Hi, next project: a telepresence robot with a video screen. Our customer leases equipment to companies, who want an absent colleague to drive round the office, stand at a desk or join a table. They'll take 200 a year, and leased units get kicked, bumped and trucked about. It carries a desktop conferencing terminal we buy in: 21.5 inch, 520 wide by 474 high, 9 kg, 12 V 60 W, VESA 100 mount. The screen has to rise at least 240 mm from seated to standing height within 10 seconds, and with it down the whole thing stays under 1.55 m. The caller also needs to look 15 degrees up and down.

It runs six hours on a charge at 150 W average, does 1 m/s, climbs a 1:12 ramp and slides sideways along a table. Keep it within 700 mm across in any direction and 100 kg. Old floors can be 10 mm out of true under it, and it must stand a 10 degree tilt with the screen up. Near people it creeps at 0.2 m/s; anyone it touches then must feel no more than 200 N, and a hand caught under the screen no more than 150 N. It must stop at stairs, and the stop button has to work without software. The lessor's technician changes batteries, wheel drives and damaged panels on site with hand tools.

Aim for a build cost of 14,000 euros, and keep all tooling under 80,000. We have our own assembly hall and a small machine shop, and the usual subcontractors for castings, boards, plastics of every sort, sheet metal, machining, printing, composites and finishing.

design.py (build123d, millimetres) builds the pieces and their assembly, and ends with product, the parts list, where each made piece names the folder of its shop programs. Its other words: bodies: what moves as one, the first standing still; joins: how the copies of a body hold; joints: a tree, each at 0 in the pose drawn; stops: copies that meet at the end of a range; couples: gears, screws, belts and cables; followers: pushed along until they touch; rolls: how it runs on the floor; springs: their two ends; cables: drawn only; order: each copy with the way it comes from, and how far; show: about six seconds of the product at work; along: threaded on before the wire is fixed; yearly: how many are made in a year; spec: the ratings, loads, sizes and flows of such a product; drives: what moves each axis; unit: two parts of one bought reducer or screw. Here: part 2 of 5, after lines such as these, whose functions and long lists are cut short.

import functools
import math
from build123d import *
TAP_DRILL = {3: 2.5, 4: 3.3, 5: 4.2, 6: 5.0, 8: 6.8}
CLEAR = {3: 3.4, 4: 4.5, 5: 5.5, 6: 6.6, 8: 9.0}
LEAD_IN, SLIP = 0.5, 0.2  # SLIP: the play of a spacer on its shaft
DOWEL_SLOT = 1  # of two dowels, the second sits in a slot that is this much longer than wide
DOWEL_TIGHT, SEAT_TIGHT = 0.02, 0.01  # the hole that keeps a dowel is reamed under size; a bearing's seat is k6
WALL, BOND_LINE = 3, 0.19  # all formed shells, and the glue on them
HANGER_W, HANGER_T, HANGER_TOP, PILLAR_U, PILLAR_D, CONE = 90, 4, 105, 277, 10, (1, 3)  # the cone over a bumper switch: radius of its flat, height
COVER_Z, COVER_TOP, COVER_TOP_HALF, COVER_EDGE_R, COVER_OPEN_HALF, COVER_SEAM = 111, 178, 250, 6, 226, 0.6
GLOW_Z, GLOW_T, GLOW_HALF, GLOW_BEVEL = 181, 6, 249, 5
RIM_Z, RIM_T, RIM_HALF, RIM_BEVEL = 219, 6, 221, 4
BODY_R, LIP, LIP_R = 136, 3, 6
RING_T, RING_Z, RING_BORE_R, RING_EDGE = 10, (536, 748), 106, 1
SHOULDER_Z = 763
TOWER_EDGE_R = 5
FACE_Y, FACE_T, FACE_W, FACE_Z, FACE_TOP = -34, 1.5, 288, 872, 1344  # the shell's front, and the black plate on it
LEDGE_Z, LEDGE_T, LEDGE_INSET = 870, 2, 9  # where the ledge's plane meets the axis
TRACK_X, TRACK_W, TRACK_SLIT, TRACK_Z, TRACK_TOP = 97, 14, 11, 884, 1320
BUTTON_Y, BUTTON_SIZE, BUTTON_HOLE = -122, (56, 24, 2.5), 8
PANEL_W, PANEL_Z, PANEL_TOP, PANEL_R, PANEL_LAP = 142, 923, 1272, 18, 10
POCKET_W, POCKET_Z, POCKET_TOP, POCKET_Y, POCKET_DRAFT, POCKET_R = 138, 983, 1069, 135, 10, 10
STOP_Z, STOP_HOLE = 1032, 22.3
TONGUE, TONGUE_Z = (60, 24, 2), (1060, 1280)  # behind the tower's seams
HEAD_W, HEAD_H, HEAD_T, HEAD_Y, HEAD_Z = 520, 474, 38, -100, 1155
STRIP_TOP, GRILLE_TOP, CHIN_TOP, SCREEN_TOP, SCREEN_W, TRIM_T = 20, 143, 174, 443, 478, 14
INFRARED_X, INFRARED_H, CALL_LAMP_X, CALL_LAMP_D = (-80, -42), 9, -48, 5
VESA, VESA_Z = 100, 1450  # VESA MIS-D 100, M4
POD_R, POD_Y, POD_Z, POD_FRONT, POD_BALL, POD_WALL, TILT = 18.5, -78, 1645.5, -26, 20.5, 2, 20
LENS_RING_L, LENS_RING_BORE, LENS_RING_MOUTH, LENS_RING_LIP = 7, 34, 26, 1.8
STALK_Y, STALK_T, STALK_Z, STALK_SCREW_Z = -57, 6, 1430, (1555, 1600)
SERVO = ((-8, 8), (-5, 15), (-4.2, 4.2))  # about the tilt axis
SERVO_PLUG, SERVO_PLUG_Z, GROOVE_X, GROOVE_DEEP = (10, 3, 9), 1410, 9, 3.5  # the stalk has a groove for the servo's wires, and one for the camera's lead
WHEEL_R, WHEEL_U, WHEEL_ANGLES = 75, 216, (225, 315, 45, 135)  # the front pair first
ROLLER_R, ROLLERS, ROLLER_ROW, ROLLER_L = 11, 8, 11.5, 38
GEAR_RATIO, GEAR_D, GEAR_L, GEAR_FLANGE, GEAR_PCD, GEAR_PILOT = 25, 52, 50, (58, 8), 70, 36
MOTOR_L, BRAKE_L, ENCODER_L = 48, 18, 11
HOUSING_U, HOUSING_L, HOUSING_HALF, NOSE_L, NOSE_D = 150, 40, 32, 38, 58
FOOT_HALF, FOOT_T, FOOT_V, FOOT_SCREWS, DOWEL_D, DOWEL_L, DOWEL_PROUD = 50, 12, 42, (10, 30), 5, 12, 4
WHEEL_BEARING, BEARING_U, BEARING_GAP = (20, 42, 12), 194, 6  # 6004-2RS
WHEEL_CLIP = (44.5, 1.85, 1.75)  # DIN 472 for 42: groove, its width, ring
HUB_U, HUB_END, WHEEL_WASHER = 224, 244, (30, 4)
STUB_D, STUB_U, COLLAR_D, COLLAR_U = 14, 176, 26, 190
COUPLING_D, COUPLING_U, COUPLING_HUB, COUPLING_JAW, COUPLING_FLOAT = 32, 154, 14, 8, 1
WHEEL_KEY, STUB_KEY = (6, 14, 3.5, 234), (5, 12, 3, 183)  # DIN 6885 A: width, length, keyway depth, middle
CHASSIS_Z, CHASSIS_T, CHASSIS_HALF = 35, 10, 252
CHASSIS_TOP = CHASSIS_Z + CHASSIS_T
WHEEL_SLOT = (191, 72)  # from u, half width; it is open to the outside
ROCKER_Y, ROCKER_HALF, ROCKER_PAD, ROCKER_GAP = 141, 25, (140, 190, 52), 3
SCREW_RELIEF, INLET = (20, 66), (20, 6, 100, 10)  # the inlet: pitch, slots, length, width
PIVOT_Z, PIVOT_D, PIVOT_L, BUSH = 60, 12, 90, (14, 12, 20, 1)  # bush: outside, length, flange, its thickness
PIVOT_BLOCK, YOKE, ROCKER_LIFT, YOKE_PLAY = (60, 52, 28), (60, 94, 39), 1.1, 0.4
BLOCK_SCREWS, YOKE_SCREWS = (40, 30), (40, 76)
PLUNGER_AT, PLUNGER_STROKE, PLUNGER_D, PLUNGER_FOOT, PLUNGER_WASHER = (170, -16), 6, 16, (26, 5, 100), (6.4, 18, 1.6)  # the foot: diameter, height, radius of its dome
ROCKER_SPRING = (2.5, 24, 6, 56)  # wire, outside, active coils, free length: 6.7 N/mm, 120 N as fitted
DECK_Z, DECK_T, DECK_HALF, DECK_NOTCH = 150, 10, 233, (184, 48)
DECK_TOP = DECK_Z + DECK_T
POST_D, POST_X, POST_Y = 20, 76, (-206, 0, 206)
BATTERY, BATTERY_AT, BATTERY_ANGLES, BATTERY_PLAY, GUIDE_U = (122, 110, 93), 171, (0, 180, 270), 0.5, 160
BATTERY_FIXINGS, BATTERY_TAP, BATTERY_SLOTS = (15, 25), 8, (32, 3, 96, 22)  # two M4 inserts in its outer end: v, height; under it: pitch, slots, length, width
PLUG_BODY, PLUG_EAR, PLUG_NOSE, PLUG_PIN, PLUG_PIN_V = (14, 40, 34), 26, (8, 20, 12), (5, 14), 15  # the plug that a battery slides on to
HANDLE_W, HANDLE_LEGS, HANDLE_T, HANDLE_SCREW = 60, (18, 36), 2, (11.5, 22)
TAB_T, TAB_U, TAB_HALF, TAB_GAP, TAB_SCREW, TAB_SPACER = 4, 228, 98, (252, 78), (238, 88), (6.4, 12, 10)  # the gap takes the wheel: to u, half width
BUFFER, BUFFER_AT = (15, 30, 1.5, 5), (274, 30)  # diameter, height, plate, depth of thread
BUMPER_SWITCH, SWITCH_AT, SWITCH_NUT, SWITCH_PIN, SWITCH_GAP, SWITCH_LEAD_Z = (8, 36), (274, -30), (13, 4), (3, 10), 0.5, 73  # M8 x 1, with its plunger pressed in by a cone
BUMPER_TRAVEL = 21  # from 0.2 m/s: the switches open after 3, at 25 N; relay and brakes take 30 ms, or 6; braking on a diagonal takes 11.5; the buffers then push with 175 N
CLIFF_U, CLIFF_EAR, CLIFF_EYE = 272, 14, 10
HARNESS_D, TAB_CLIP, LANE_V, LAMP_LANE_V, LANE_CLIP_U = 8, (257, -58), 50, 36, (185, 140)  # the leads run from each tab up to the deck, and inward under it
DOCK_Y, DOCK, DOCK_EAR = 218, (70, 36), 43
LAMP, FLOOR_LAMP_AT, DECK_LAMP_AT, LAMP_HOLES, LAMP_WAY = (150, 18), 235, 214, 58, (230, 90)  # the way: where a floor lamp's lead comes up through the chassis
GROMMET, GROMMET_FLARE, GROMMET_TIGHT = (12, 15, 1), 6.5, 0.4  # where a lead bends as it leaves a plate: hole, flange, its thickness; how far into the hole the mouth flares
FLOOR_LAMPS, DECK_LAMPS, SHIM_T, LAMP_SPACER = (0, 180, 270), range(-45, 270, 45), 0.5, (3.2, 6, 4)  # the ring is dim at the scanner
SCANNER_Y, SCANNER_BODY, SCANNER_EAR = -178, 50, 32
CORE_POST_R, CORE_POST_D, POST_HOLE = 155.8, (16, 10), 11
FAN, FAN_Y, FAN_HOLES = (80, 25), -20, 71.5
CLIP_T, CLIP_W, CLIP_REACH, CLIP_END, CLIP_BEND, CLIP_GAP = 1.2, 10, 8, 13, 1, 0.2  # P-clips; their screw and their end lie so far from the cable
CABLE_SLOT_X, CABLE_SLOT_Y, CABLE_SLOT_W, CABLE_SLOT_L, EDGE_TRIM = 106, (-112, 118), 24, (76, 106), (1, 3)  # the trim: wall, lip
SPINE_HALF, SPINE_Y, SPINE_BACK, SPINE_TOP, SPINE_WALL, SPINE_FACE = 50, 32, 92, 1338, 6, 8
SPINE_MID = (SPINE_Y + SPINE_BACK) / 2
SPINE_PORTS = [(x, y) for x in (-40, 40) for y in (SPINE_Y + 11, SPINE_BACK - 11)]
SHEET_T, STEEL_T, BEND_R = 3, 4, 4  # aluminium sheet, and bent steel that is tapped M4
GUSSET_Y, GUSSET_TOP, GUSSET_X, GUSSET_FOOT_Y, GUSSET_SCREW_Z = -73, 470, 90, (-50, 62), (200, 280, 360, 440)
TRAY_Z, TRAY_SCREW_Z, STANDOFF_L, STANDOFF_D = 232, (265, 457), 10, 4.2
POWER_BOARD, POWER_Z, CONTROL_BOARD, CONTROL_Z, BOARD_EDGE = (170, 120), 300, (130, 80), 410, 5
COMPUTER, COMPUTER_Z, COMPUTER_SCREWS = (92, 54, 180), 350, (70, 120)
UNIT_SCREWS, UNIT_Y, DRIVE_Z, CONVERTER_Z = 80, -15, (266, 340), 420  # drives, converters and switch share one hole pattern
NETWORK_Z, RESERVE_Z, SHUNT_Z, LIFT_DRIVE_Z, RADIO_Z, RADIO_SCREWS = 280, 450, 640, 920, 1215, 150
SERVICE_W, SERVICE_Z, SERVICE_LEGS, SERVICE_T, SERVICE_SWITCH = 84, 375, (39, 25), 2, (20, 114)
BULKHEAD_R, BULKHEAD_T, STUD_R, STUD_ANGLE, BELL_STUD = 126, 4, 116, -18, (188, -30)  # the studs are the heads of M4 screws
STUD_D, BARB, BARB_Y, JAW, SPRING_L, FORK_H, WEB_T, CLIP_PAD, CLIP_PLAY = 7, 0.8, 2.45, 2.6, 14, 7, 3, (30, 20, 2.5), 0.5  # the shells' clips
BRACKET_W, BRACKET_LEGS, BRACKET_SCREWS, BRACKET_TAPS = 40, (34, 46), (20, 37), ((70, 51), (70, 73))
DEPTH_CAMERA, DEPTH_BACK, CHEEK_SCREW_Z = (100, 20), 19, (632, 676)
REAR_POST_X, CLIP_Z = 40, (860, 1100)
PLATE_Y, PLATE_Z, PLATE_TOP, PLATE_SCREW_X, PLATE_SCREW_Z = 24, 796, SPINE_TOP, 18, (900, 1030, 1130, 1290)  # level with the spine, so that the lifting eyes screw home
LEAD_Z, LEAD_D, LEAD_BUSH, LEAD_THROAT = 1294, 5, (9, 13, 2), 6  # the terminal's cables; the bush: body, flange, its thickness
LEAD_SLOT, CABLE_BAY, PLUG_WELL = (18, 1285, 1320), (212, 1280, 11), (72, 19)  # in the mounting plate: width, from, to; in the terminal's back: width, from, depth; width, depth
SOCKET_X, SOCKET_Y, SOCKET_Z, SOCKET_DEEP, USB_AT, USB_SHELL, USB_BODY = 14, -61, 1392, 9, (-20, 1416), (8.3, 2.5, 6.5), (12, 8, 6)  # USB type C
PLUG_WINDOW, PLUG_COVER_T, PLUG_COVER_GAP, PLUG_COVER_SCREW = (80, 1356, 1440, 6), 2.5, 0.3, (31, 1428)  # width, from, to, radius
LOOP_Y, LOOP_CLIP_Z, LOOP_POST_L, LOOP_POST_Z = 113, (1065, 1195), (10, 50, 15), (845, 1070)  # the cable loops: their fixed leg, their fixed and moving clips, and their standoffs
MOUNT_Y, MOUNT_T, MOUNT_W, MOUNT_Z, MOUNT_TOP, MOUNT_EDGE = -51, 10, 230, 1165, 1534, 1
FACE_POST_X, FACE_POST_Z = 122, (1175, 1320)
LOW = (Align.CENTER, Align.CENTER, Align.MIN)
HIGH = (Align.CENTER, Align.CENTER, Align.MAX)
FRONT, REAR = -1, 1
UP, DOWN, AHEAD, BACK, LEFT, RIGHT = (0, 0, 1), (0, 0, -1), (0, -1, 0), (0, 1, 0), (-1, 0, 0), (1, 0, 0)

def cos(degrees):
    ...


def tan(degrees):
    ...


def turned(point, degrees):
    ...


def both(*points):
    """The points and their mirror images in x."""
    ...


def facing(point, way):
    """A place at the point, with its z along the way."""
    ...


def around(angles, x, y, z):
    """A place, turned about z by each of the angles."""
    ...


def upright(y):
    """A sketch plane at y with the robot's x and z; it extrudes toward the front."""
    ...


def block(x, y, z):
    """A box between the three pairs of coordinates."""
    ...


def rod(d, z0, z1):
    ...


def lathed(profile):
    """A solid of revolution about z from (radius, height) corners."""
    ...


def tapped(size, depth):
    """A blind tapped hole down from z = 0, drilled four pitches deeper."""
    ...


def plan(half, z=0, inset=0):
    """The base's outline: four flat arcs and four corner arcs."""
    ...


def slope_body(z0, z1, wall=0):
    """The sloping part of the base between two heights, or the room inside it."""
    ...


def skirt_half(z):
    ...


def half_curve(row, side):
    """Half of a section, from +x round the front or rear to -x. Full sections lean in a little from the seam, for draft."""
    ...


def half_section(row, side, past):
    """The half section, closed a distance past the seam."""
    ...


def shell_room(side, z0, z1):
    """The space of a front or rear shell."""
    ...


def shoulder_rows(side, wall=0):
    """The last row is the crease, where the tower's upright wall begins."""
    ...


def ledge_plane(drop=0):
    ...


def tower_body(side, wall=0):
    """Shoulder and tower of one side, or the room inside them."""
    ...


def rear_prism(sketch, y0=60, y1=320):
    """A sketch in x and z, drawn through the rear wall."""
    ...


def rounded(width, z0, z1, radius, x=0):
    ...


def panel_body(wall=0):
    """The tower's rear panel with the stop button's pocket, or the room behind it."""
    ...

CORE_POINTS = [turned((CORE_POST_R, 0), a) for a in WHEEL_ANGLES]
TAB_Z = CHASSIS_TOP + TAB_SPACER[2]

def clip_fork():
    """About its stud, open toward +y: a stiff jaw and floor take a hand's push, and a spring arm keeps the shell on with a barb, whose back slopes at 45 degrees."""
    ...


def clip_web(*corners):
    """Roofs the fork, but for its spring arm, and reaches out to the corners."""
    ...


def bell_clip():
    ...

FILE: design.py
def make_bell_clip_right():
    """Bonded inside the bell's mouth. It stands on the neck, and snaps round a screw's head there"""
    with BuildPart() as clip:
        add(bell_clip())
    return clip.part


def make_bell_clip_left():
    with BuildPart() as clip:
        add(mirror(bell_clip(), Plane.YZ, mode=Mode.PRIVATE))
    return clip.part


COVER_STUD = turned((PILLAR_U, 0), -45)


@functools.cache
def cover_clip():
    """About its stud, as if the cover's half came off toward the front."""
    width, high, thick = CLIP_PAD
    lining = lambda gap, past: Pos(*COVER_STUD, COVER_Z).inverse() * slope_body(COVER_Z + 2 - past, COVER_Z + 2 + high + past, WALL + gap)
    with BuildPart() as pad:
        add(Rot(0, 0, -45) * block((0, 2 * width), (-width / 2, width / 2), (0, 2 * high)))
        add(lining(BOND_LINE + thick, 5), mode=Mode.SUBTRACT)
        add(clip_web(*[turned((width, s * (width / 2 - 2)), -45) for s in (-1, 1)]))
        add(lining(BOND_LINE, 0), mode=Mode.INTERSECT)
    return pad.part.fuse(clip_fork())


def make_cover_clip_right():
    """Bonded inside a corner of the cover. It stands on a hanger's pillar, and snaps round a screw's head there"""
    with BuildPart() as clip:
        add(cover_clip())
    return clip.part


def make_cover_clip_left():
    with BuildPart() as clip:
        add(mirror(cover_clip(), Plane.YZ, mode=Mode.PRIVATE))
    return clip.part


def track_outline(width):
    with BuildSketch() as tracks:
        with Locations(*both((TRACK_X, (TRACK_Z + TRACK_TOP) / 2))):
            SlotOverall(TRACK_TOP - TRACK_Z + width - TRACK_SLIT, width, rotation=90)
    return tracks.sketch


FACE_POINTS = both(*[(FACE_POST_X, z) for z in FACE_POST_Z])


def make_tower_front():
    """Front of the shoulder, with the ledge and the frame of the tower's face."""
    with BuildPart() as shell:
        add(tower_body(FRONT))
        add(shell_room(FRONT, SHOULDER_Z, 1400), mode=Mode.INTERSECT)
        add(tower_body(FRONT, WALL), mode=Mode.SUBTRACT)
        with BuildSketch(upright(FACE_Y)):
            add(track_outline(TRACK_SLIT))
            with Locations(*FACE_POINTS):
                Circle(CLEAR[4] / 2)
        extrude(amount=2 * WALL, both=True, mode=Mode.SUBTRACT)
        with Locations(ledge_plane().location * Pos(0, BUTTON_Y)):
            Cylinder(BUTTON_HOLE / 2, 4 * WALL, mode=Mode.SUBTRACT)
    return shell.part


def panel_window(grow=0):
    return rounded(PANEL_W + 2 * grow, PANEL_Z - grow, PANEL_TOP + grow, PANEL_R)


def make_tower_rear():
    with BuildPart() as shell:
        add(tower_body(REAR))
        add(shell_room(REAR, SHOULDER_Z, 1400), mode=Mode.INTERSECT)
        add(tower_body(REAR, WALL), mode=Mode.SUBTRACT)
        add(rear_prism(panel_window()), mode=Mode.SUBTRACT)
    return shell.part


def tower_plan(wall):
    """The room inside the tower's upright wall."""
    return Face(Wire([half_curve((0, *shoulder_rows(side, wall)[-1][1:4], 0), side) for side in (FRONT, REAR)]))


def make_seam_tongue():
    """Bonded inside the tower's front, across the seam: the rear slides over it, and lies flush"""
    length, width, thick = TONGUE
    with BuildPart() as tongue:
        with BuildSketch():
            add(tower_plan(WALL + BOND_LINE))
            add(tower_plan(WALL + BOND_LINE + thick), mode=Mode.SUBTRACT)
            Rectangle(2 * BODY_R, width, align=(Align.MIN, Align.CENTER), mode=Mode.INTERSECT)
        extrude(amount=length / 2, both=True)
    return tongue.part


def make_tower_panel():
    half = PANEL_W / 2 + PANEL_LAP
    with BuildPart() as panel:
        add(panel_body())
        add(block((-half, half), (100, 200), (PANEL_Z - PANEL_LAP, PANEL_TOP + PANEL_LAP)), mode=Mode.INTERSECT)
        add(panel_body(WALL), mode=Mode.SUBTRACT)
        with BuildSketch(upright(POCKET_Y)):
            with Locations((0, STOP_Z)):
                Circle(STOP_HOLE / 2)  # IEC 60947-5-1, 22 mm
            with Locations(*both((REAR_POST_X, STOP_Z))):
                Circle(CLEAR[4] / 2)
        extrude(amount=2 * WALL, both=True, mode=Mode.SUBTRACT)
    return panel.part


def make_tower_face():
    with BuildPart() as face:
        with BuildSketch():
            add(rounded(FACE_W, FACE_Z, FACE_TOP, 4))
            add(track_outline(TRACK_W), mode=Mode.SUBTRACT)
            with Locations(*FACE_POINTS):
                Circle(CLEAR[4] / 2, mode=Mode.SUBTRACT)
        extrude(amount=FACE_T)
    return face.part


def make_ledge_plate():
    _, a, b, n, slope = shoulder_rows(FRONT)[-1]
    with BuildPart() as plate:
        with BuildSketch():
            add(Face(half_section((0, a - LEDGE_INSET, b * math.hypot(1, slope) - LEDGE_INSET, n, 0), FRONT, 5)))
            with Locations((0, FACE_Y - TOWER_EDGE_R - 1)):
                Rectangle(400, 100, align=(Align.CENTER, Align.MIN), mode=Mode.SUBTRACT)
            with Locations((0, BUTTON_Y)):
                Circle(BUTTON_HOLE / 2, mode=Mode.SUBTRACT)
        extrude(amount=LEDGE_T, dir=UP)
    return plate.part


def make_ledge_keypad():
    width, height, thick = BUTTON_SIZE
    with BuildPart() as pad:
        with BuildSketch():
            SlotOverall(width, height)
        extrude(amount=thick)
        chamfer(pad.edges().group_by(Axis.Z)[-1], 1)
        with BuildSketch(Plane.XY.offset(thick)):
            with GridLocations(15, 0, 3, 1):
                RectangleRounded(12, 12, 5)
        extrude(amount=-0.8, mode=Mode.SUBTRACT)
    return pad.part


# ---------------------------------------------------------------- Terminal (bought whole), about the middle of its lower front edge

HEAD_BACK = MOUNT_Y - HEAD_Y
VESA_POINTS = both(*[(VESA / 2, VESA_Z + s * VESA / 2) for s in (-1, 1)])
STALK_POINTS = [(0, z) for z in STALK_SCREW_Z]
SPEAKER_POINTS = both((170, (STRIP_TOP + GRILLE_TOP) / 2))
PLUG_COVER_POINTS, USB = both(PLUG_COVER_SCREW), Location(Plane((USB_AT[0], STALK_Y, USB_AT[1]), x_dir=RIGHT, z_dir=BACK))


def pod_scallop():
    """The room that the camera needs in the terminal's top."""
    pivot = Pos(0, POD_Y - HEAD_Y, POD_Z - HEAD_Z)
    return [rod(2 * POD_R + 3, -12, 40).moved(pivot * Rot(90 + TILT + 1, 0, 0)), rod(2 * POD_R + 1, -30, 0).moved(pivot * Rot(90, 0, 0)), Solid.make_sphere(POD_BALL + 1).moved(pivot)]


def trim(z0, z1, depth, half=HEAD_W / 2):
    return block((-half, half), (0, depth), (z0, z1))


def infrared_window():
    return block(INFRARED_X, (0, TRIM_T), (HEAD_H - INFRARED_H, HEAD_H))


def usb_shell(play=0):
    """Down from the socket's mouth."""
    width, height, depth = USB_SHELL
    with BuildPart() as shell:
        with BuildSketch():
            SlotOverall(width + play, height + play)
        extrude(amount=-depth)
    return shell.part


def terminal_sockets():
    """A bay for the leads; over it a well for the fingers, with the supply and Ethernet sockets in its roof; the camera's socket"""
    (bay_w, bay_z, bay_deep), (well_w, well_deep), sill, roof, y = CABLE_BAY, PLUG_WELL, PLUG_WINDOW[1] - HEAD_Z, SOCKET_Z - HEAD_Z, SOCKET_Y - HEAD_Y
    bay, well = block((-bay_w / 2, bay_w / 2), (HEAD_BACK - bay_deep, HEAD_BACK), (bay_z - HEAD_Z, sill)), block((-well_w / 2, well_w / 2), (HEAD_BACK - well_deep, HEAD_BACK), (sill - 20, roof))
    supply, network = rod(6, roof, roof + SOCKET_DEEP).moved(Pos(SOCKET_X, y)), block((-SOCKET_X - 6, 6 - SOCKET_X), (y - 4, y + 4), (roof, roof + SOCKET_DEEP))
    return [bay, well, supply, network, usb_shell(0.1).moved(Pos(0, -HEAD_Y, -HEAD_Z) * USB)]


def make_terminal_case():
    with BuildPart() as case:
        add(trim(0, HEAD_H, HEAD_T))
        fillet(case.edges().filter_by(Axis.Z).group_by(Axis.Y)[-1], 5)
        add(block((-150, 150), (HEAD_T, STALK_Y - HEAD_Y), (240, HEAD_H - 14)))
        with BuildSketch(upright(HEAD_T)):  # connector bay
            add(rounded(332, 8, 248, 12))
        extrude(amount=HEAD_T - HEAD_BACK)
        for x in (-166, 120):  # its wings, beside the mounting plate
            with BuildSketch(Plane.YZ.offset(x)):
                Polygon((HEAD_BACK, 20), (HEAD_BACK + 12, 20), (HEAD_BACK + 12, 88), (HEAD_BACK, 100), align=None)
            extrude(amount=46)
        with Locations(*[facing((x, HEAD_T, z - HEAD_Z), BACK) for x, z in VESA_POINTS]):
            Cylinder(8, HEAD_BACK - HEAD_T, align=LOW)
        for z0, z1 in ((STRIP_TOP, GRILLE_TOP), (SCREEN_TOP, HEAD_H)):
            add(trim(z0, z1, TRIM_T) - infrared_window(), mode=Mode.SUBTRACT)
        add(trim(GRILLE_TOP, CHIN_TOP, 3), mode=Mode.SUBTRACT)
        add(trim(CHIN_TOP, SCREEN_TOP, TRIM_T, SCREEN_W / 2), mode=Mode.SUBTRACT)
        add(block((8 - HEAD_W / 2, HEAD_W / 2 - 8), (TRIM_T + 2, HEAD_T - 3), (8, HEAD_H - 18)), mode=Mode.SUBTRACT)
        add(block((-PLUG_WINDOW[0] / 2, PLUG_WINDOW[0] / 2), (HEAD_BACK - PLUG_WELL[1] - 3, HEAD_T), (PLUG_WINDOW[1] - HEAD_Z - 23, SOCKET_Z - HEAD_Z + SOCKET_DEEP + 3)))
        with Locations(*[facing((x, TRIM_T, z), BACK) for x, z in SPEAKER_POINTS]):
            Cylinder(28, 2, align=LOW, mode=Mode.SUBTRACT)
        with Locations(*[facing((x, HEAD_BACK, z - HEAD_Z), BACK) for x, z in VESA_POINTS]):
            Cylinder(2, 9, align=HIGH, mode=Mode.SUBTRACT)
        with Locations(*[facing((x, STALK_Y - HEAD_Y, z - HEAD_Z), BACK) for x, z in STALK_POINTS + PLUG_COVER_POINTS]):
            Cylinder(2, 7, align=HIGH, mode=Mode.SUBTRACT)
        with Locations(facing((-222, 0, STRIP_TOP / 2), BACK)):
            Cylinder(4, 0.8, align=LOW, mode=Mode.SUBTRACT)  # power key
        with Locations(facing((CALL_LAMP_X, 0, HEAD_H - INFRARED_H / 2), BACK)):
            Cylinder(CALL_LAMP_D / 2, 0.8, align=LOW, mode=Mode.SUBTRACT)
        add(pod_scallop(), mode=Mode.SUBTRACT)
        add(terminal_sockets(), mode=Mode.SUBTRACT)
    return case.part


def make_terminal_top_bezel():
    with BuildPart() as bezel:
        add(trim(SCREEN_TOP, HEAD_H, TRIM_T))
        add([infrared_window(), *pod_scallop()], mode=Mode.SUBTRACT)
    return bezel.part


def make_terminal_chin():
    with BuildPart() as chin:
        add(trim(GRILLE_TOP + 1, CHIN_TOP, 3))
    return chin.part


def make_terminal_grille():
    with BuildPart() as grille:
        add(trim(STRIP_TOP, GRILLE_TOP, TRIM_T))
        fillet(grille.edges().filter_by(Axis.Z).group_by(Axis.Y)[0], 2)
        add(block((3 - HEAD_W / 2, HEAD_W / 2 - 3), (1.5, TRIM_T), (STRIP_TOP + 3, GRILLE_TOP - 3)), mode=Mode.SUBTRACT)
    return grille.part


def make_terminal_screen():
    with BuildPart() as screen:
        add(block((-SCREEN_W / 2, SCREEN_W / 2), (1, TRIM_T), (CHIN_TOP, SCREEN_TOP)))
    return screen.part


def make_terminal_speaker():
    with BuildPart() as speaker:
        add(lathed([(0, 6), (8, 6), (26, 0), (33, 0), (33, 2), (28, 2), (16, 9), (16, 16), (0, 16)]))
    return speaker.part


def make_terminal_codec():
    with BuildPart() as codec:
        add(block((-120, 120), (HEAD_T - 5, HEAD_T - 3), (20, 175)))
        add(block((-45, 45), (HEAD_T - 17, HEAD_T - 5), (60, 150)))
    return codec.part


# ---------------------------------------------------------------- Camera, about its tilt axis

POD_BACK = STALK_Y - POD_Y
POD_SEAM = POD_FRONT + LENS_RING_L
SPLINE_D, SPLINE_FLAT, SPLINE_END, JOURNAL_D, TONGUE_X, STALK_SINK = 4, 1.4, 12.5, 5, -10, 2.5
JOURNAL_PLAY = 0.5  # off the journal: both it and its bore run as sintered
ALONG_Y = Rot(-90, 0, 0)


def spline_stub(play=0):
    """The servo's shaft, with its flat."""
    return rod(SPLINE_D + 2 * play, SERVO[0][1] - 3, SPLINE_END + 5 * play).moved(Rot(0, 90, 0)) - block((SERVO[0][1] + 0.5, 20), (-5, 5), (SPLINE_FLAT + play, 5))


HOLDER = ((TONGUE_X, SERVO[0][1] - 2), (-7, POD_BACK + 4), (-6, 6))


def make_camera_stalk():
    """Screwed to the terminal's back: a socket for the pod, a seat for the servo's holder, and at its foot a tongue for the servo's plug."""
    foot = STALK_Z - POD_Z
    with BuildPart() as stalk:
        with BuildSketch(upright(POD_BACK)):
            Circle(POD_R)
            Rectangle(2 * POD_R, POD_Z - STALK_Z, align=(Align.CENTER, Align.MAX))
            with Locations((GROOVE_X, foot)):
                Rectangle(SERVO_PLUG[0] + 4, STALK_Z - SERVO_PLUG_Z + 2, align=(Align.CENTER, Align.MAX))
        extrude(amount=-STALK_T)
        with Locations(*[facing((x, POD_BACK + STALK_T, z - POD_Z), BACK) for x, z in STALK_POINTS]):
            CounterBoreHole(CLEAR[4] / 2, 4.2, STALK_SINK)
        with BuildSketch(upright(POD_BACK)):  # hollow in front
            for z0, z1 in ((STALK_Z + 3, STALK_SCREW_Z[0] - 8), (STALK_SCREW_Z[0] + 8, STALK_SCREW_Z[1] - 8)):
                add(rounded(2 * POD_R - 6, z0 - POD_Z, z1 - POD_Z, 3))
        extrude(amount=-GROOVE_DEEP, mode=Mode.SUBTRACT)
        add(rod(2 * POD_R, 11, POD_BACK).moved(ALONG_Y))
        Sphere(POD_BALL + 0.4, mode=Mode.SUBTRACT)
        add(block((HOLDER[0][0] - 0.15, HOLDER[0][1] + 0.15), HOLDER[1], (HOLDER[2][0] - 0.15, HOLDER[2][1] + 0.15)), mode=Mode.SUBTRACT)
        add([block((-4, 4), (0, POD_BACK + 3), (-10, 0)), block((-4, 4), (POD_BACK - 2, POD_BACK + 3), (-28, 0))], mode=Mode.SUBTRACT)  # cable way
        deep = (POD_BACK, POD_BACK + GROOVE_DEEP)
        add([*[block((x - 2, x + 2), deep, (foot, -27)) for x in (-GROOVE_X, GROOVE_X)], block((-GROOVE_X, GROOVE_X), deep, (-39, -27)),
             block((GROOVE_X - 2, GROOVE_X + 2), (POD_BACK, POD_BACK + STALK_T), (foot - 8, foot))], mode=Mode.SUBTRACT)  # for the camera's lead and the servo's wires
    return stalk.part


def make_servo_holder():
    """Reaches into the pod; its journal carries the pod's left half"""
    with BuildPart() as holder:
        add(block(*HOLDER))
        add(rod(JOURNAL_D - JOURNAL_PLAY, TONGUE_X - 4, TONGUE_X).moved(Rot(0, 90, 0)))
        add(block((SERVO[0][0], 10), (SERVO[1][0] - 0.1, SERVO[1][1] + 0.1), (SERVO[2][0] - 0.1, SERVO[2][1] + 0.1)), mode=Mode.SUBTRACT)
        add(block((-4, 4), (SERVO[1][1], HOLDER[1][1]), (HOLDER[2][0], 2)), mode=Mode.SUBTRACT)
    return holder.part


def pod_half(side):
    waist = math.sqrt(POD_BALL ** 2 - POD_R ** 2)
    room, spigot = POD_R - POD_WALL, LENS_RING_BORE / 2 - 0.16
    with BuildPart() as half:
        with BuildSketch():
            with BuildLine():
                Polyline((POD_R, waist), (POD_R, POD_SEAM), (spigot, POD_SEAM), (spigot, POD_FRONT + 2), (14.05, POD_FRONT + 2),
                         (14.05, POD_SEAM + 3), (11, POD_SEAM + 3), (11, POD_SEAM + 5), (room, POD_SEAM + 5), (room, waist - 0.5))
                RadiusArc((room, waist - 0.5), (8, 16.7), -(POD_BALL - POD_WALL))
                Line((8, 16.7), (8, math.sqrt(POD_BALL ** 2 - 64)))
                RadiusArc((8, math.sqrt(POD_BALL ** 2 - 64)), (POD_R, waist), POD_BALL)
            make_face()
        revolve(axis=Axis.Y)
        add(block((0, side * 30), (-30, 30), (-30, 30)), mode=Mode.INTERSECT)
        with BuildSketch(Plane.YZ):  # the tongue swings in this mouth
            Polygon((0, 0), (25, -25 * tan(47)), (25, 25 * tan(47)), align=None)
        extrude(amount=11, both=True, mode=Mode.SUBTRACT)
        start = SERVO[0][1] + 1 if side > 0 else 0.3 - TONGUE_X
        add(rod(9, start, room + 0.5).moved(Rot(0, side * 90, 0)))
        add(spline_stub(0.05) if side > 0 else rod(JOURNAL_D, TONGUE_X - 4.5, TONGUE_X).moved(Rot(0, 90, 0)), mode=Mode.SUBTRACT)
    return half.part


def make_pod_right():
    return pod_half(1)


def make_pod_left():
    return pod_half(-1)


def make_lens_ring():
    """Along z, from its open end."""
    with BuildPart() as ring:
        add(lathed([(LENS_RING_BORE / 2, 0), (POD_R, 0), (POD_R, LENS_RING_L - 1), (POD_R - 1, LENS_RING_L), (LENS_RING_MOUTH / 2, LENS_RING_L),
                    (LENS_RING_MOUTH / 2, LENS_RING_L - LENS_RING_LIP), (LENS_RING_BORE / 2, LENS_RING_L - LENS_RING_LIP)]))
    return ring.part


def make_camera_module():
    """Along z, from the lens ring's open end."""
    with BuildPart() as module:
        add(lathed([(0, -8), (10, -8), (10, -3), (14, -3), (14, 5), (9, 5), (7, 3.5), (4, 4.5), (0, 4.8)]))
    return module.part


def make_tilt_servo():
    with BuildPart() as servo:
        add(block(*SERVO))
        add(rod(SPLINE_D + 0.1, SERVO[0][1] - 3, SERVO[0][1]).moved(Rot(0, 90, 0)), mode=Mode.SUBTRACT)
    return servo.part


def make_tilt_servo_shaft():
    with BuildPart() as shaft:
        add(spline_stub())
    return shaft.part


def make_servo_plug():
    with BuildPart() as plug:
        Box(*SERVO_PLUG, align=(Align.CENTER, Align.MIN, Align.MIN))
    return plug.part


def make_camera_plug():
    """At the end of the camera's flat lead, which leaves it at a right angle."""
    with BuildPart() as plug:
        with BuildSketch():
            RectangleRounded(*USB_BODY[:2], 2)
        extrude(amount=USB_BODY[2])
        add(usb_shell())
    return plug.part


# ---------------------------------------------------------------- Chassis, rocker and deck

def on_axles(points, angles=WHEEL_ANGLES):
    """Points given as (u, v), at each of the axles."""
    return [turned(p, a) for a in angles for p in points]


def grid(x, y, at=(0, 0)):
    return [(at[0] + i * x / 2, at[1] + j * y / 2) for i in (-1, 1) for j in (-1, 1)]


def holes(points, d):
    """Round holes in the sketch that is open."""
    with Locations(*points):
        Circle(d / 2, mode=Mode.SUBTRACT)


def dowel_seats(points, d):
    """In the sketch that is open: a hole for the first dowel, and a slot along x for the second."""
    with Locations(points[0]):
        Circle(d / 2)
    with Locations(points[1]):
        SlotOverall(d + DOWEL_SLOT, d)


FOOT_HOLES = [(HOUSING_U + u, v) for u in FOOT_SCREWS for v in (-FOOT_V, FOOT_V)]
FOOT_DOWELS = [(HOUSING_U + HOUSING_L / 2, v) for v in (-FOOT_V, FOOT_V)]
FRONT_AXLES, REAR_AXLES = WHEEL_ANGLES[:2], WHEEL_ANGLES[2:]
POST_POINTS = both(*[(POST_X, y) for y in POST_Y])
YOKE_POINTS, BLOCK_POINTS = grid(*YOKE_SCREWS, (0, ROCKER_Y)), grid(*BLOCK_SCREWS, (0, ROCKER_Y))
PACK_END, PLUG_U = BATTERY_AT + BATTERY[0] / 2, BATTERY_AT - (BATTERY[0] + PLUG_BODY[0]) / 2
PLUG_POINTS, HANDLE_POINTS, GUIDE_POINTS = (on_axles([(u, -v), (u, v)], BATTERY_ANGLES) for u, v in (
    (PLUG_U, PLUG_EAR), (PACK_END + HANDLE_SCREW[0], HANDLE_SCREW[1]), (GUIDE_U, (BATTERY[1] + TAB_SPACER[1]) / 2 + BATTERY_PLAY)))
PLUNGER_POINTS = both(turned(PLUNGER_AT, REAR_AXLES[0]))
TAB_HOLES = [(TAB_SCREW[0], s * TAB_SCREW[1]) for s in (-1, 1)]
CLIFF_HOLES = [(CLIFF_U, s * CLIFF_EAR) for s in (-1, 1)]
FLOOR_LAMP_POINTS, DECK_LAMP_POINTS = (on_axles([(u, -LAMP_HOLES), (u, LAMP_HOLES)], angles) for u, angles in ((FLOOR_LAMP_AT, FLOOR_LAMPS), (DECK_LAMP_AT, DECK_LAMPS)))
LAMP_ENDS = [(270, -1), (270, 1), (0, -1), (0, 1), (180, -1)]  # where the chain of floor lamps is plugged: lamp, end
FLOOR_LAMP_WAYS = [turned((LAMP_WAY[0], end * LAMP_WAY[1]), a) for a, end in LAMP_ENDS]
HARNESS_REACH, LEAD_REACH = (d / 2 + CLIP_REACH for d in (HARNESS_D, LEAD_D))
TAB_CLIP_HOLE, LANES = (TAB_CLIP[0] + HARNESS_REACH, TAB_CLIP[1]), [a - 45 for a in WHEEL_ANGLES]
LANE_POINTS = on_axles([(u, LANE_V + HARNESS_REACH) for u in LANE_CLIP_U], LANES) + [turned((LANE_CLIP_U[0], end * (LAMP_LANE_V - LEAD_REACH)), a) for a, end in LAMP_ENDS]
DOCK_POINTS, SCANNER_POINTS = both((DOCK_EAR, DOCK_Y)), both((SCANNER_EAR, SCANNER_Y))
GUSSET_POINTS = both(*[(POST_X, y) for y in GUSSET_FOOT_Y])
FAN_POINTS = grid(FAN_HOLES, FAN_HOLES, (0, FAN_Y))

# Holes that are drilled after the laser, by thread
CHASSIS_TAPS = {6: on_axles(FOOT_HOLES, FRONT_AXLES) + on_axles(TAB_HOLES) + GUIDE_POINTS, 4: DOCK_POINTS + HANDLE_POINTS + PLUG_POINTS, 3: FLOOR_LAMP_POINTS}
ROCKER_TAPS = {6: on_axles(FOOT_HOLES, REAR_AXLES)}

DECK_TAPS = {6: GUSSET_POINTS, 4: LANE_POINTS + SCANNER_POINTS + FAN_POINTS, 3: DECK_LAMP_POINTS}
TAB_TAPS = {4: [TAB_CLIP_HOLE], 3: CLIFF_HOLES}


def rocker_outline():
    u0, u1, v = ROCKER_PAD
    near, far = ROCKER_Y - ROCKER_HALF, ROCKER_Y + ROCKER_HALF
    right = [(u0 / cos(45) - near, near), turned((u0, -v), 45), turned((u1, -v), 45), turned((u1, v), 45), (far - v / cos(45), far)]
    with BuildSketch() as outline:
        Polygon(*right, *[(-x, y) for x, y in reversed(right)], align=None)
        fillet(outline.vertices(), 4)
    return outline.sketch


def chassis_faces():
    """The floor of the base, which the rocker and the rear wheels' slots part in two: the chassis, and its tail."""
    u, v = WHEEL_SLOT
    with BuildSketch() as openings:
        with PolarLocations(u + v, 4, 45):
            RectangleRounded(2 * v, 2 * v, 6)
        add(offset(rocker_outline(), ROCKER_GAP, mode=Mode.PRIVATE))
        with Locations(*around(REAR_AXLES, ROCKER_PAD[0], 0, 0)):
            RectangleRounded(*SCREW_RELIEF, 4)
        with Locations(*around(BATTERY_ANGLES, BATTERY_AT, 0, 0)):  # the batteries slide on the ribs between these
            with GridLocations(0, BATTERY_SLOTS[0], 1, BATTERY_SLOTS[1]):
                SlotOverall(*BATTERY_SLOTS[2:])
        with GridLocations(INLET[0], 0, INLET[1], 1):
            SlotOverall(*INLET[2:], rotation=90)
        with Locations((0, DOCK_Y)):
            RectangleRounded(DOCK[0] + 2, DOCK[1] + 2, 4)
    with BuildSketch() as floor:
        add(Face(plan(CHASSIS_HALF)))
        add(openings.sketch, mode=Mode.SUBTRACT)
        fillet([p for p in floor.vertices() if math.hypot(p.X, p.Y) > CHASSIS_HALF and abs(abs(abs(p.X) - abs(p.Y)) * cos(45) - v) < 0.01], 4)
        holes(POST_POINTS + YOKE_POINTS, CLEAR[6])
        holes(FLOOR_LAMP_WAYS, GROMMET[0])
        holes(on_axles(FOOT_DOWELS, FRONT_AXLES), DOWEL_D - DOWEL_TIGHT)
        for size, points in CHASSIS_TAPS.items():
            holes(points, size)
    return floor.faces().sort_by(Axis.Y)


def make_chassis():
    with BuildPart() as chassis:
        extrude(chassis_faces()[0], amount=CHASSIS_T, dir=UP)
    return chassis.part


def make_chassis_tail():
    """Behind the rocker. The yoke, two posts and both rear bumper tabs join it to the rest"""
    with BuildPart() as tail:
        extrude(chassis_faces()[-1], amount=CHASSIS_T, dir=UP)
    return tail.part


def make_rocker():
    """Carries both rear drives, so that all four wheels bear"""
    with BuildPart() as rocker:
        with BuildSketch():
            add(rocker_outline())
            holes(BLOCK_POINTS, CLEAR[6])
            holes(on_axles(FOOT_DOWELS, REAR_AXLES), DOWEL_D - DOWEL_TIGHT)
            holes(ROCKER_TAPS[6], 6)
        extrude(amount=CHASSIS_T, dir=UP)
    return rocker.part


def make_rocker_block():
    width, length, height = PIVOT_BLOCK
    with BuildPart() as piece:
        Box(width, length, height, align=LOW)
        with Locations(facing((0, 0, PIVOT_Z - CHASSIS_TOP), BACK)):
            Cylinder(BUSH[0] / 2, 2 * length, mode=Mode.SUBTRACT)
        with Locations(*[facing((x, y, 0), DOWN) for x, y in grid(*BLOCK_SCREWS)]):
            add(tapped(6, 12), mode=Mode.SUBTRACT)
    return piece.part


YOKE_SPAN = PIVOT_BLOCK[1] + 2 * BUSH[3] + YOKE_PLAY
PIN_SCREW_Y = (YOKE_SPAN + YOKE[1]) / 4


def make_rocker_yoke():
    """Holds the rocker's pin, by a set screw. Its ceiling is the rocker's stop both ways."""
    width, length, height = YOKE
    with BuildPart() as yoke:
        Box(width, length, height, align=LOW)
        Box(width, YOKE_SPAN, PIVOT_BLOCK[2] + ROCKER_LIFT, align=LOW, mode=Mode.SUBTRACT)
        with Locations(facing((0, 0, PIVOT_Z - CHASSIS_TOP), BACK)):
            Cylinder(PIVOT_D / 2, 2 * length, mode=Mode.SUBTRACT)
        with Locations(*[facing((x, y, 0), DOWN) for x, y in grid(*YOKE_SCREWS)]):
            add(tapped(6, 12), mode=Mode.SUBTRACT)
        with Locations((0, PIN_SCREW_Y, PIVOT_Z - CHASSIS_TOP)):
            Cylinder(2.5, height, align=LOW, mode=Mode.SUBTRACT)  # M5
    return yoke.part


HOUSING_TOP = WHEEL_R + HOUSING_HALF
PLUNGER_L, SPRING_Z = DECK_TOP + BUSH[3] - HOUSING_TOP, HOUSING_TOP + PLUNGER_FOOT[1]


def plunger_profile():
    """(radius, z) from the top to the rim of the dome."""
    (foot, high, dome), stem, shoulder = PLUNGER_FOOT, PIVOT_D / 2, PLUNGER_L - BUSH[1] - PLUNGER_STROKE
    return [(stem - LEAD_IN, PLUNGER_L), (stem, PLUNGER_L - LEAD_IN), (stem, shoulder), (PLUNGER_D / 2, shoulder), (PLUNGER_D / 2, high), (foot / 2, high), (foot / 2, dome - math.sqrt(dome ** 2 - foot ** 2 / 4))]


def make_rocker_plunger():
    """One stands on each rear housing, its spring caught by a washer on the deck. The rocker stays level up to 16 N m, a quarter of what its wheels can give: on a 10 mm twist of the floor each wheel still bears 135 N"""
    profile = plunger_profile()
    with BuildPart() as plunger:
        with BuildSketch(Plane.XZ):
            with BuildLine():
                Polyline((0, 0), (0, PLUNGER_L), *profile)
                RadiusArc(profile[-1], (0, 0), PLUNGER_FOOT[2])
            make_face()
        revolve(axis=Axis.Z)
        with Locations((0, 0, PLUNGER_L)):
            add(tapped(6, 12), mode=Mode.SUBTRACT)
    return plunger.part


def make_rocker_spring():
    wire, outside = ROCKER_SPRING[:2]
    return sleeve(outside - 2 * wire, outside, DECK_Z - SPRING_Z)


def make_post():
    length = DECK_Z - CHASSIS_TOP
    with BuildPart() as post:
        Cylinder(POST_D / 2, length, align=LOW)
        chamfer(post.edges().filter_by(GeomType.CIRCLE), LEAD_IN)
        with Locations(facing((0, 0, 0), DOWN), (0, 0, length)):
            add(tapped(6, 18), mode=Mode.SUBTRACT)
    return post.part


def make_core_post():
    """Its shoulder carries the light deck, and its top the bell's rim."""
    length = RIM_Z - DECK_TOP
    with BuildPart() as post:
        Cylinder(CORE_POST_D[0] / 2, GLOW_Z - DECK_TOP, align=LOW)
        Cylinder(CORE_POST_D[1] / 2, length, align=LOW)
        ends = post.edges().filter_by(GeomType.CIRCLE).sort_by(Axis.Z)
        chamfer([ends[0], ends[-1]], LEAD_IN)
        with Locations(facing((0, 0, 0), DOWN), (0, 0, length)):
            add(tapped(5, 12), mode=Mode.SUBTRACT)
    return post.part


def make_deck():
    with BuildPart() as deck:
        with BuildSketch():
            add(Face(plan(DECK_HALF)))
            with PolarLocations(DECK_NOTCH[0] + 60, 4, 45):
                RectangleRounded(120, 2 * DECK_NOTCH[1], 12, mode=Mode.SUBTRACT)
            with Locations(*both((CABLE_SLOT_X, 0))):
                SlotOverall(CABLE_SLOT_L[0], CABLE_SLOT_W, rotation=90, mode=Mode.SUBTRACT)
            with Locations(*[(0, y) for y in CABLE_SLOT_Y]):
                SlotOverall(CABLE_SLOT_L[1], CABLE_SLOT_W, mode=Mode.SUBTRACT)
            holes([(0, FAN_Y)], FAN[0] - 4)
            holes(POST_POINTS, CLEAR[6])
            holes(SPINE_PORTS, CLEAR[8])
            holes(CORE_POINTS, 6)
            holes(PLUNGER_POINTS, BUSH[0])
            for size, points in DECK_TAPS.items():
                holes(points, size)
        extrude(amount=DECK_T, dir=UP)
    return deck.part


def make_bumper_tab():
    """A bridge over a wheel's slot: it carries a buffer of the skirt, a bumper switch, a cliff sensor and a clip for their leads. Its outer edge follows the skirt, and stops it."""
    with BuildPart() as tab:
        with BuildSketch() as outline:
            add(Rot(0, 0, 45) * Face(plan(skirt_half(TAB_Z), 0, WALL + BUMPER_TRAVEL)))
            with Locations((TAB_U, 0)):
                Rectangle(TAB_HALF, 2 * TAB_HALF, align=(Align.MIN, Align.CENTER), mode=Mode.INTERSECT)
                Rectangle(2 * (TAB_GAP[0] - TAB_U), 2 * TAB_GAP[1], mode=Mode.SUBTRACT)
            fillet([v for v in outline.vertices() if round(abs(v.Y), 3) in (TAB_GAP[1], TAB_HALF)], 4)
            holes(TAB_HOLES, CLEAR[6])
            holes([BUFFER_AT], CLEAR[4])
            holes([SWITCH_AT], BUMPER_SWITCH[0] + 0.5)
            holes([(CLIFF_U, 0)], CLIFF_EYE)
            for size, points in TAB_TAPS.items():
                holes(points, size)
        extrude(amount=TAB_T, dir=UP)
    return tab.part


# ---------------------------------------------------------------- Wheel drive. Along z from the gearbox's face, with x up

AXLE_H = WHEEL_R - CHASSIS_TOP
GEAR_POINTS = [turned((GEAR_PCD / 2, 0), a) for a in (45, 135, 225, 315)]
SEAT_Z = BEARING_U - HOUSING_U
GROOVE_Z = SEAT_Z + 2 * WHEEL_BEARING[2] + BEARING_GAP + 0.1


def housing_outline():
    foot = FOOT_T - AXLE_H
    with BuildSketch() as outline:
        Polygon((-AXLE_H, -FOOT_HALF), (foot, -FOOT_HALF), (foot, -HOUSING_HALF), (HOUSING_HALF, -HOUSING_HALF),
                (HOUSING_HALF, HOUSING_HALF), (foot, HOUSING_HALF), (foot, FOOT_HALF), (-AXLE_H, FOOT_HALF), align=None)
        fillet(outline.vertices().group_by(Axis.X)[-1], 8)
        fillet([v for v in outline.vertices() if abs(v.X - foot) < 0.01 and abs(v.Y) < FOOT_V], 5)
    return outline.sketch


def make_wheel_housing():
    length, (_, bore, _), (groove, groove_w, _) = HOUSING_L + NOSE_L, WHEEL_BEARING, WHEEL_CLIP
    with BuildPart() as housing:
        extrude(housing_outline(), amount=HOUSING_L, dir=UP)
        Cylinder(NOSE_D / 2, length, align=LOW)
        add(lathed([(0, 0), (GEAR_PILOT / 2 + LEAD_IN, 0), (GEAR_PILOT / 2, LEAD_IN), (GEAR_PILOT / 2, SEAT_Z), (bore / 2, SEAT_Z), (bore / 2, GROOVE_Z), (groove / 2, GROOVE_Z),
                    (groove / 2, GROOVE_Z + groove_w), (bore / 2, GROOVE_Z + groove_w), (bore / 2, length - LEAD_IN), (bore / 2 + LEAD_IN, length), (0, length)]), mode=Mode.SUBTRACT)
        with Locations(*[facing((x, y, 0), DOWN) for x, y in GEAR_POINTS]):
            add(tapped(5, 10), mode=Mode.SUBTRACT)
        with BuildSketch(Plane.YZ.offset(-AXLE_H)):
            with Locations(*[(v, u - HOUSING_U) for u, v in FOOT_HOLES]):
                Circle(CLEAR[6] / 2)
            dowel_seats([(v, u - HOUSING_U) for u, v in FOOT_DOWELS], DOWEL_D)
        extrude(amount=FOOT_T + 1, mode=Mode.SUBTRACT)
    return housing.part


def key_body(key, x, high):
    """A round-ended key or its keyway, on the +x side of a shaft."""
    width, length, _, middle = key
    with BuildPart() as body:
        with BuildSketch(Plane.YZ.offset(x)):
            with Locations((0, middle - HOUSING_U)):
                SlotOverall(length, width, rotation=90)
        extrude(amount=high)
    return body.part


def wheel_shaft_profile():
    """(radius, z) from the coupling's end to the wheel's."""
    stub, seat, c = STUB_D / 2, (WHEEL_BEARING[0] + SEAT_TIGHT) / 2, LEAD_IN
    points = [(stub - c, STUB_U), (stub, STUB_U + c), (stub, COLLAR_U), (COLLAR_D / 2, COLLAR_U), (COLLAR_D / 2, BEARING_U), (seat, BEARING_U), (seat, HUB_END - 1 - c), (seat - c, HUB_END - 1)]
    return [(r, u - HOUSING_U) for r, u in points]


def make_wheel_shaft():
    profile = wheel_shaft_profile()
    with BuildPart() as shaft:
        add(lathed([(0, profile[0][1]), *profile, (0, profile[-1][1])]))
        with Locations((0, 0, profile[-1][1])):
            add(tapped(6, 18), mode=Mode.SUBTRACT)
        for key, d in ((WHEEL_KEY, WHEEL_BEARING[0]), (STUB_KEY, STUB_D)):
            add(key_body(key, d / 2 - key[2], 10), mode=Mode.SUBTRACT)
    return shaft.part


def sleeve(bore, outside, length):
    with BuildPart() as ring:
        Cylinder(outside / 2, length, align=LOW)
        Cylinder(bore / 2, length, align=LOW, mode=Mode.SUBTRACT)
    return ring.part


def make_bearing_spacer():
    return sleeve(WHEEL_BEARING[0] + SLIP, COLLAR_D, BEARING_GAP)


def make_wheel_washer():
    return sleeve(CLEAR[6], *WHEEL_WASHER)


def make_wheel_key():
    return parallel_key(*WHEEL_KEY[:2])


def make_coupling_key():
    return parallel_key(*STUB_KEY[:2])


def jaws(start):
    """Two opposite sectors of a jaw coupling."""
    with BuildSketch() as sectors:
        for turn in (start, start + 180):
            Polygon((0, 0), turned((30, 0), turn - 25), turned((30, 0), turn + 25), align=None)
        Circle(COUPLING_D / 2, mode=Mode.INTERSECT)
        Circle(8, mode=Mode.SUBTRACT)
    return sectors.sketch


def make_coupling_hub():
    """From its back; the keyway lies toward +x, and the set screw bears on the key."""
    with BuildPart() as hub:
        add(sleeve(STUB_D, COUPLING_D, COUPLING_HUB))
        extrude(Pos(0, 0, COUPLING_HUB) * jaws(45), amount=COUPLING_JAW - COUPLING_FLOAT, dir=UP)
        add(block((0, STUB_D / 2 + 2.3), (-2.5, 2.5), (0, COUPLING_HUB)), mode=Mode.SUBTRACT)
        with Locations(facing((0, 0, COUPLING_HUB / 2), RIGHT)):
            Cylinder(2, COUPLING_D, align=LOW, mode=Mode.SUBTRACT)
    return hub.part


def make_coupling_spider():
    with BuildPart() as spider:
        with BuildSketch():
            Circle(COUPLING_D / 2 - 0.5)
            Circle(4, mode=Mode.SUBTRACT)
            add([jaws(45), jaws(135)], mode=Mode.SUBTRACT)
        extrude(amount=COUPLING_JAW - COUPLING_FLOAT, dir=UP)
    return spider.part


MOTOR_END = -GEAR_L - MOTOR_L
BRAKE_END = MOTOR_END - BRAKE_L


def make_wheel_gearbox():
    side, thick = GEAR_FLANGE
    r = GEAR_D / 2
    with BuildPart() as gearbox:
        with BuildSketch():
            RectangleRounded(side, side, 4)
            holes(GEAR_POINTS, CLEAR[5])
        extrude(amount=-thick)
        add(lathed([(0, 3), (GEAR_PILOT / 2 - 0.52, 3), (GEAR_PILOT / 2 - 0.02, 2.5), (GEAR_PILOT / 2 - 0.02, 0), (r, 0), (r, -28), (r - 0.6, -28), (r - 0.6, -29), (r, -29), (r, -GEAR_L), (0, -GEAR_L)]))
        add(lathed([(0, 3), (7.55, 3), (7.55, -14), (21, -14), (21, -44), (4.1, -44), (4.1, -GEAR_L), (0, -GEAR_L)]), mode=Mode.SUBTRACT)
    return gearbox.part


def make_wheel_gearbox_shaft():
    """The output shaft with its key, and the planet carriers."""
    end = COUPLING_U - HOUSING_U + COUPLING_HUB
    with BuildPart() as shaft:
        add(lathed([(0, end), (6.5, end), (7, end - 0.5), (7, 4), (7.5, 4), (7.5, -14.05), (19, -14.05), (19, -43.95), (4.5, -43.95), (4.5, -33.5), (0, -33.5)]))
        add(key_body((*STUB_KEY[:3], COUPLING_U + COUPLING_HUB / 2), STUB_D / 2 - STUB_KEY[2], STUB_KEY[0]))
    return shaft.part


def make_wheel_motor():
    r = GEAR_D / 2
    with BuildPart() as motor:
        add(lathed([(4.05, -GEAR_L), (r - 1, -GEAR_L), (r, -GEAR_L - 1), (r, MOTOR_END + 1), (r - 1, MOTOR_END), (4.05, MOTOR_END), (4.05, MOTOR_END + 5), (15.5, MOTOR_END + 5), (15.5, -GEAR_L - 5), (4.05, -GEAR_L - 5)]))
        add(block((r - 2, r + 9), (-10, 10), (-GEAR_L - 30, -GEAR_L - 10)))  # keyed socket for phases, brake and encoder
    return motor.part


def make_wheel_rotor():
    with BuildPart() as rotor:
        add(lathed([(0, -34), (4, -34), (4, -GEAR_L - 5.05), (15, -GEAR_L - 5.05), (15, MOTOR_END + 5.05), (4, MOTOR_END + 5.05), (4, BRAKE_END - 6), (0, BRAKE_END - 6)]))
    return rotor.part


def make_wheel_brake():
    with BuildPart() as brake:
        add(lathed([(4.2, MOTOR_END), (23, MOTOR_END), (23, MOTOR_END - 2), (19, MOTOR_END - 2), (19, MOTOR_END - 5), (23, MOTOR_END - 5), (23, BRAKE_END), (4.2, BRAKE_END)]))
    return brake.part


def make_wheel_encoder():
    with BuildPart() as encoder:
        add(lathed([(4.2, BRAKE_END), (15, BRAKE_END), (15, BRAKE_END - ENCODER_L + 1), (14, BRAKE_END - ENCODER_L), (0, BRAKE_END - ENCODER_L), (0, BRAKE_END - 7), (4.2, BRAKE_END - 7)]))
    return encoder.part


def roller_places():
    """Two rows of rollers, half a pitch apart, about the wheel's middle; each roller's z is its axle."""
    return [Rot(0, 0, 180 + (k + row / 2) * 360 / ROLLERS) * Pos(WHEEL_R - ROLLER_R, 0, (1 - 2 * row) * ROLLER_ROW) * Rot(90, 0, 0) for row in (0, 1) for k in range(ROLLERS)]


def make_omni_wheel():
    """The hub with its two stars of forks, dished round the housing's nose."""
    half, inner, pitch = ROLLER_ROW + ROLLER_R, WHEEL_R - 2 * ROLLER_R - 1, 360 / ROLLERS
    boss, web, end = HUB_U - WHEEL_U, HOUSING_U + HOUSING_L + NOSE_L + 2 - WHEEL_U, HUB_END - WHEEL_U
    bore = WHEEL_BEARING[0] / 2 + 0.02
    with BuildPart() as hub:
        add(lathed([(bore, boss), (13, boss), (13, web), (33, web), (33, -half + 2), (inner, -half + 2), (inner, half - 2), (24, half), (20, end), (bore, end)]))
        for row in (0, 1):
            with BuildSketch(Plane.XY.offset((1 - 2 * row) * ROLLER_ROW)):
                Circle(WHEEL_R - 4)
                Circle(inner - 1, mode=Mode.SUBTRACT)
                with PolarLocations(inner + 20, ROLLERS, row * pitch / 2):
                    Rectangle(40, ROLLER_L, mode=Mode.SUBTRACT)
            extrude(amount=6, both=True)
        add(block((0, bore + 2.8), (-3, 3), (boss, end)), mode=Mode.SUBTRACT)
    return hub.part


def make_omni_rollers():
    end = math.sqrt(WHEEL_R ** 2 - (ROLLER_L / 2) ** 2) - WHEEL_R + ROLLER_R
    with BuildPart() as roller:
        with BuildSketch(Plane.XZ):
            with BuildLine():
                Polyline((end, -ROLLER_L / 2), (0, -ROLLER_L / 2), (0, ROLLER_L / 2), (end, ROLLER_L / 2))
                ThreePointArc((end, ROLLER_L / 2), (ROLLER_R, 0), (end, -ROLLER_L / 2))
            make_face()
        revolve(axis=Axis.Z)
    with BuildPart() as rollers:
        with Locations(*roller_places()):
            add(roller.part)
    return rollers.part


# ---------------------------------------------------------------- Spine, gussets and brackets, about the robot's axis

def spine_section():
    """The extrusion: a thick front wall for the lift, and a screw port in each corner."""
    x, y0, y1, lump = SPINE_HALF - SPINE_WALL, SPINE_Y + SPINE_FACE, SPINE_BACK - SPINE_WALL, 13
    right = [(x - lump, y0), (x - lump, y0 + 7), (x - 6, y0 + lump), (x, y0 + lump), (x, y1 - lump - 2), (x - 6, y1 - lump - 2), (x - lump, y1 - 9), (x - lump, y1)]
    with BuildSketch() as void:
        Polygon(*right, *[(-px, py) for px, py in reversed(right)], align=None)
        fillet(void.vertices(), 2)
    with BuildSketch() as section:
        with Locations((0, SPINE_MID)):
            RectangleRounded(2 * SPINE_HALF, SPINE_BACK - SPINE_Y, 2)
        add(void.sketch, mode=Mode.SUBTRACT)
        holes(SPINE_PORTS, TAP_DRILL[8])
    return section.sketch


BRACKET_TOPS = [z - BULKHEAD_T for z in RING_Z]
BRACKET_SCREW_Z = [top - down for top in BRACKET_TOPS for down in BRACKET_SCREWS]
SERVICE_POINTS = both((16, SERVICE_Z + SERVICE_LEGS[1] - 8))
BACK_UNIT_POINTS = [(0, z + s * pitch / 2) for z, pitch in ((NETWORK_Z, UNIT_SCREWS), (RESERVE_Z, UNIT_SCREWS), (SHUNT_Z, UNIT_SCREWS), (LIFT_DRIVE_Z, UNIT_SCREWS), (RADIO_Z, RADIO_SCREWS)) for s in (-1, 1)]
PLATE_POINTS = both(*[(PLATE_SCREW_X, z) for z in PLATE_SCREW_Z])
# Tapped through one wall: thread, mouth, way in, wall
SPINE_TAPS = ([(size, (s * SPINE_HALF, SPINE_MID, z), (-s, 0, 0), SPINE_WALL) for s in (-1, 1) for size, heights in ((5, (*GUSSET_SCREW_Z, *BRACKET_SCREW_Z, *CHEEK_SCREW_Z)), (4, CLIP_Z + LOOP_POST_Z)) for z in heights]
              + [(6, (x, SPINE_Y, z), BACK, SPINE_FACE) for x, z in PLATE_POINTS]
              + [(4, (x, SPINE_BACK, z), AHEAD, SPINE_WALL) for x, z in SERVICE_POINTS + BACK_UNIT_POINTS]
              + [(4, (x, SPINE_BACK, z), AHEAD, 8.5) for x, z in both((REAR_POST_X, STOP_Z))])
PORT_DEPTH, EYE_PORTS = 24, [p for p in SPINE_PORTS if p[1] < SPINE_MID]  # the front ports take two M8 lifting eyes at the top


def make_spine():
    with BuildPart() as spine:
        extrude(Pos(0, 0, DECK_TOP) * spine_section(), amount=SPINE_TOP - DECK_TOP, dir=UP)
        with Locations(*[(x, y, DECK_TOP) for x, y in SPINE_PORTS]):
            Cylinder(4, PORT_DEPTH, align=LOW, mode=Mode.SUBTRACT)
        with Locations(*[(x, y, SPINE_TOP) for x, y in EYE_PORTS]):
            Cylinder(4, PORT_DEPTH, align=HIGH, mode=Mode.SUBTRACT)
        add([rod(size, 0, wall + 1).moved(facing(point, way)) for size, point, way, wall in SPINE_TAPS], mode=Mode.SUBTRACT)
    return spine.part


def angle_section(a, b, t=STEEL_T, r=BEND_R):
    """One square bend: its outer corner at the origin, its legs a along x and b along y (either sign)."""
    sx, sy = math.copysign(t, a), math.copysign(t, b)
    with BuildSketch() as section:
        Polygon((0, 0), (a, 0), (a, sy), (sx, sy), (sx, b), (0, b), align=None)
        fillet(section.vertices().sort_by_distance((0, 0))[0], r + t)
        fillet(section.vertices().sort_by_distance((sx, sy))[0], r)
    return section.sketch


UNIT_POINTS = [(UNIT_Y + s * UNIT_SCREWS / 2, z) for z in (*DRIVE_Z, CONVERTER_Z) for s in (-1, 1)]
TRAY_POINTS = both(*[(POST_X, z) for z in TRAY_SCREW_Z])


def make_gusset_right():
    """Braces the spine on the deck, and carries two drives, a converter and one edge of the tray."""
    turn, flange = BEND_R + STEEL_T, GUSSET_X - SPINE_HALF
    with BuildPart() as gusset:
        add(block((SPINE_HALF, SPINE_HALF + STEEL_T), (GUSSET_Y + turn, SPINE_BACK), (DECK_TOP + turn, GUSSET_TOP)))
        extrude(upright(SPINE_BACK) * Pos(SPINE_HALF, DECK_TOP) * angle_section(flange, turn + 2), amount=SPINE_BACK - GUSSET_Y - turn, dir=AHEAD)
        extrude(Pos(SPINE_HALF, GUSSET_Y, TRAY_Z) * angle_section(flange, turn + 2), amount=GUSSET_TOP - TRAY_Z, dir=UP)
        with BuildSketch(Plane.YZ.offset(SPINE_HALF)):
            with Locations(*[(SPINE_MID, z) for z in GUSSET_SCREW_Z]):
                Circle(CLEAR[5] / 2)
            with Locations(*UNIT_POINTS):
                Circle(2)
        extrude(amount=STEEL_T, mode=Mode.SUBTRACT)
        with Locations(*[(POST_X, y, DECK_TOP) for y in (*GUSSET_FOOT_Y, POST_Y[1])]):
            Cylinder(CLEAR[6] / 2, STEEL_T, align=LOW, mode=Mode.SUBTRACT)
        with Locations(*[facing((POST_X, GUSSET_Y, z), BACK) for z in TRAY_SCREW_Z]):
            Cylinder(2, STEEL_T, align=LOW, mode=Mode.SUBTRACT)
    return gusset.part


def make_gusset_left():
    with BuildPart() as gusset:
        add(mirror(make_gusset_right(), Plane.YZ, mode=Mode.PRIVATE))
    return gusset.part


def board_holes(size):
    return grid(size[0] - 2 * BOARD_EDGE, size[1] - 2 * BOARD_EDGE)


POWER_HOLES = board_holes(POWER_BOARD) + [(0, s * (POWER_BOARD[1] / 2 - BOARD_EDGE)) for s in (-1, 1)]
STANDOFF_POINTS = [(x, z + y) for points, z in ((POWER_HOLES, POWER_Z), (board_holes(CONTROL_BOARD), CONTROL_Z)) for x, y in points]
COMPUTER_POINTS = grid(*COMPUTER_SCREWS, (0, COMPUTER_Z))


def make_tray():
    """Closes the box between the gussets: boards in front, the computer behind."""
    with BuildPart() as tray:
        with BuildSketch():
            add(rounded(2 * GUSSET_X, TRAY_Z, GUSSET_TOP, 6))
            holes(TRAY_POINTS + COMPUTER_POINTS, CLEAR[4])
            holes(STANDOFF_POINTS, STANDOFF_D)
        extrude(amount=SHEET_T)
    return tray.part
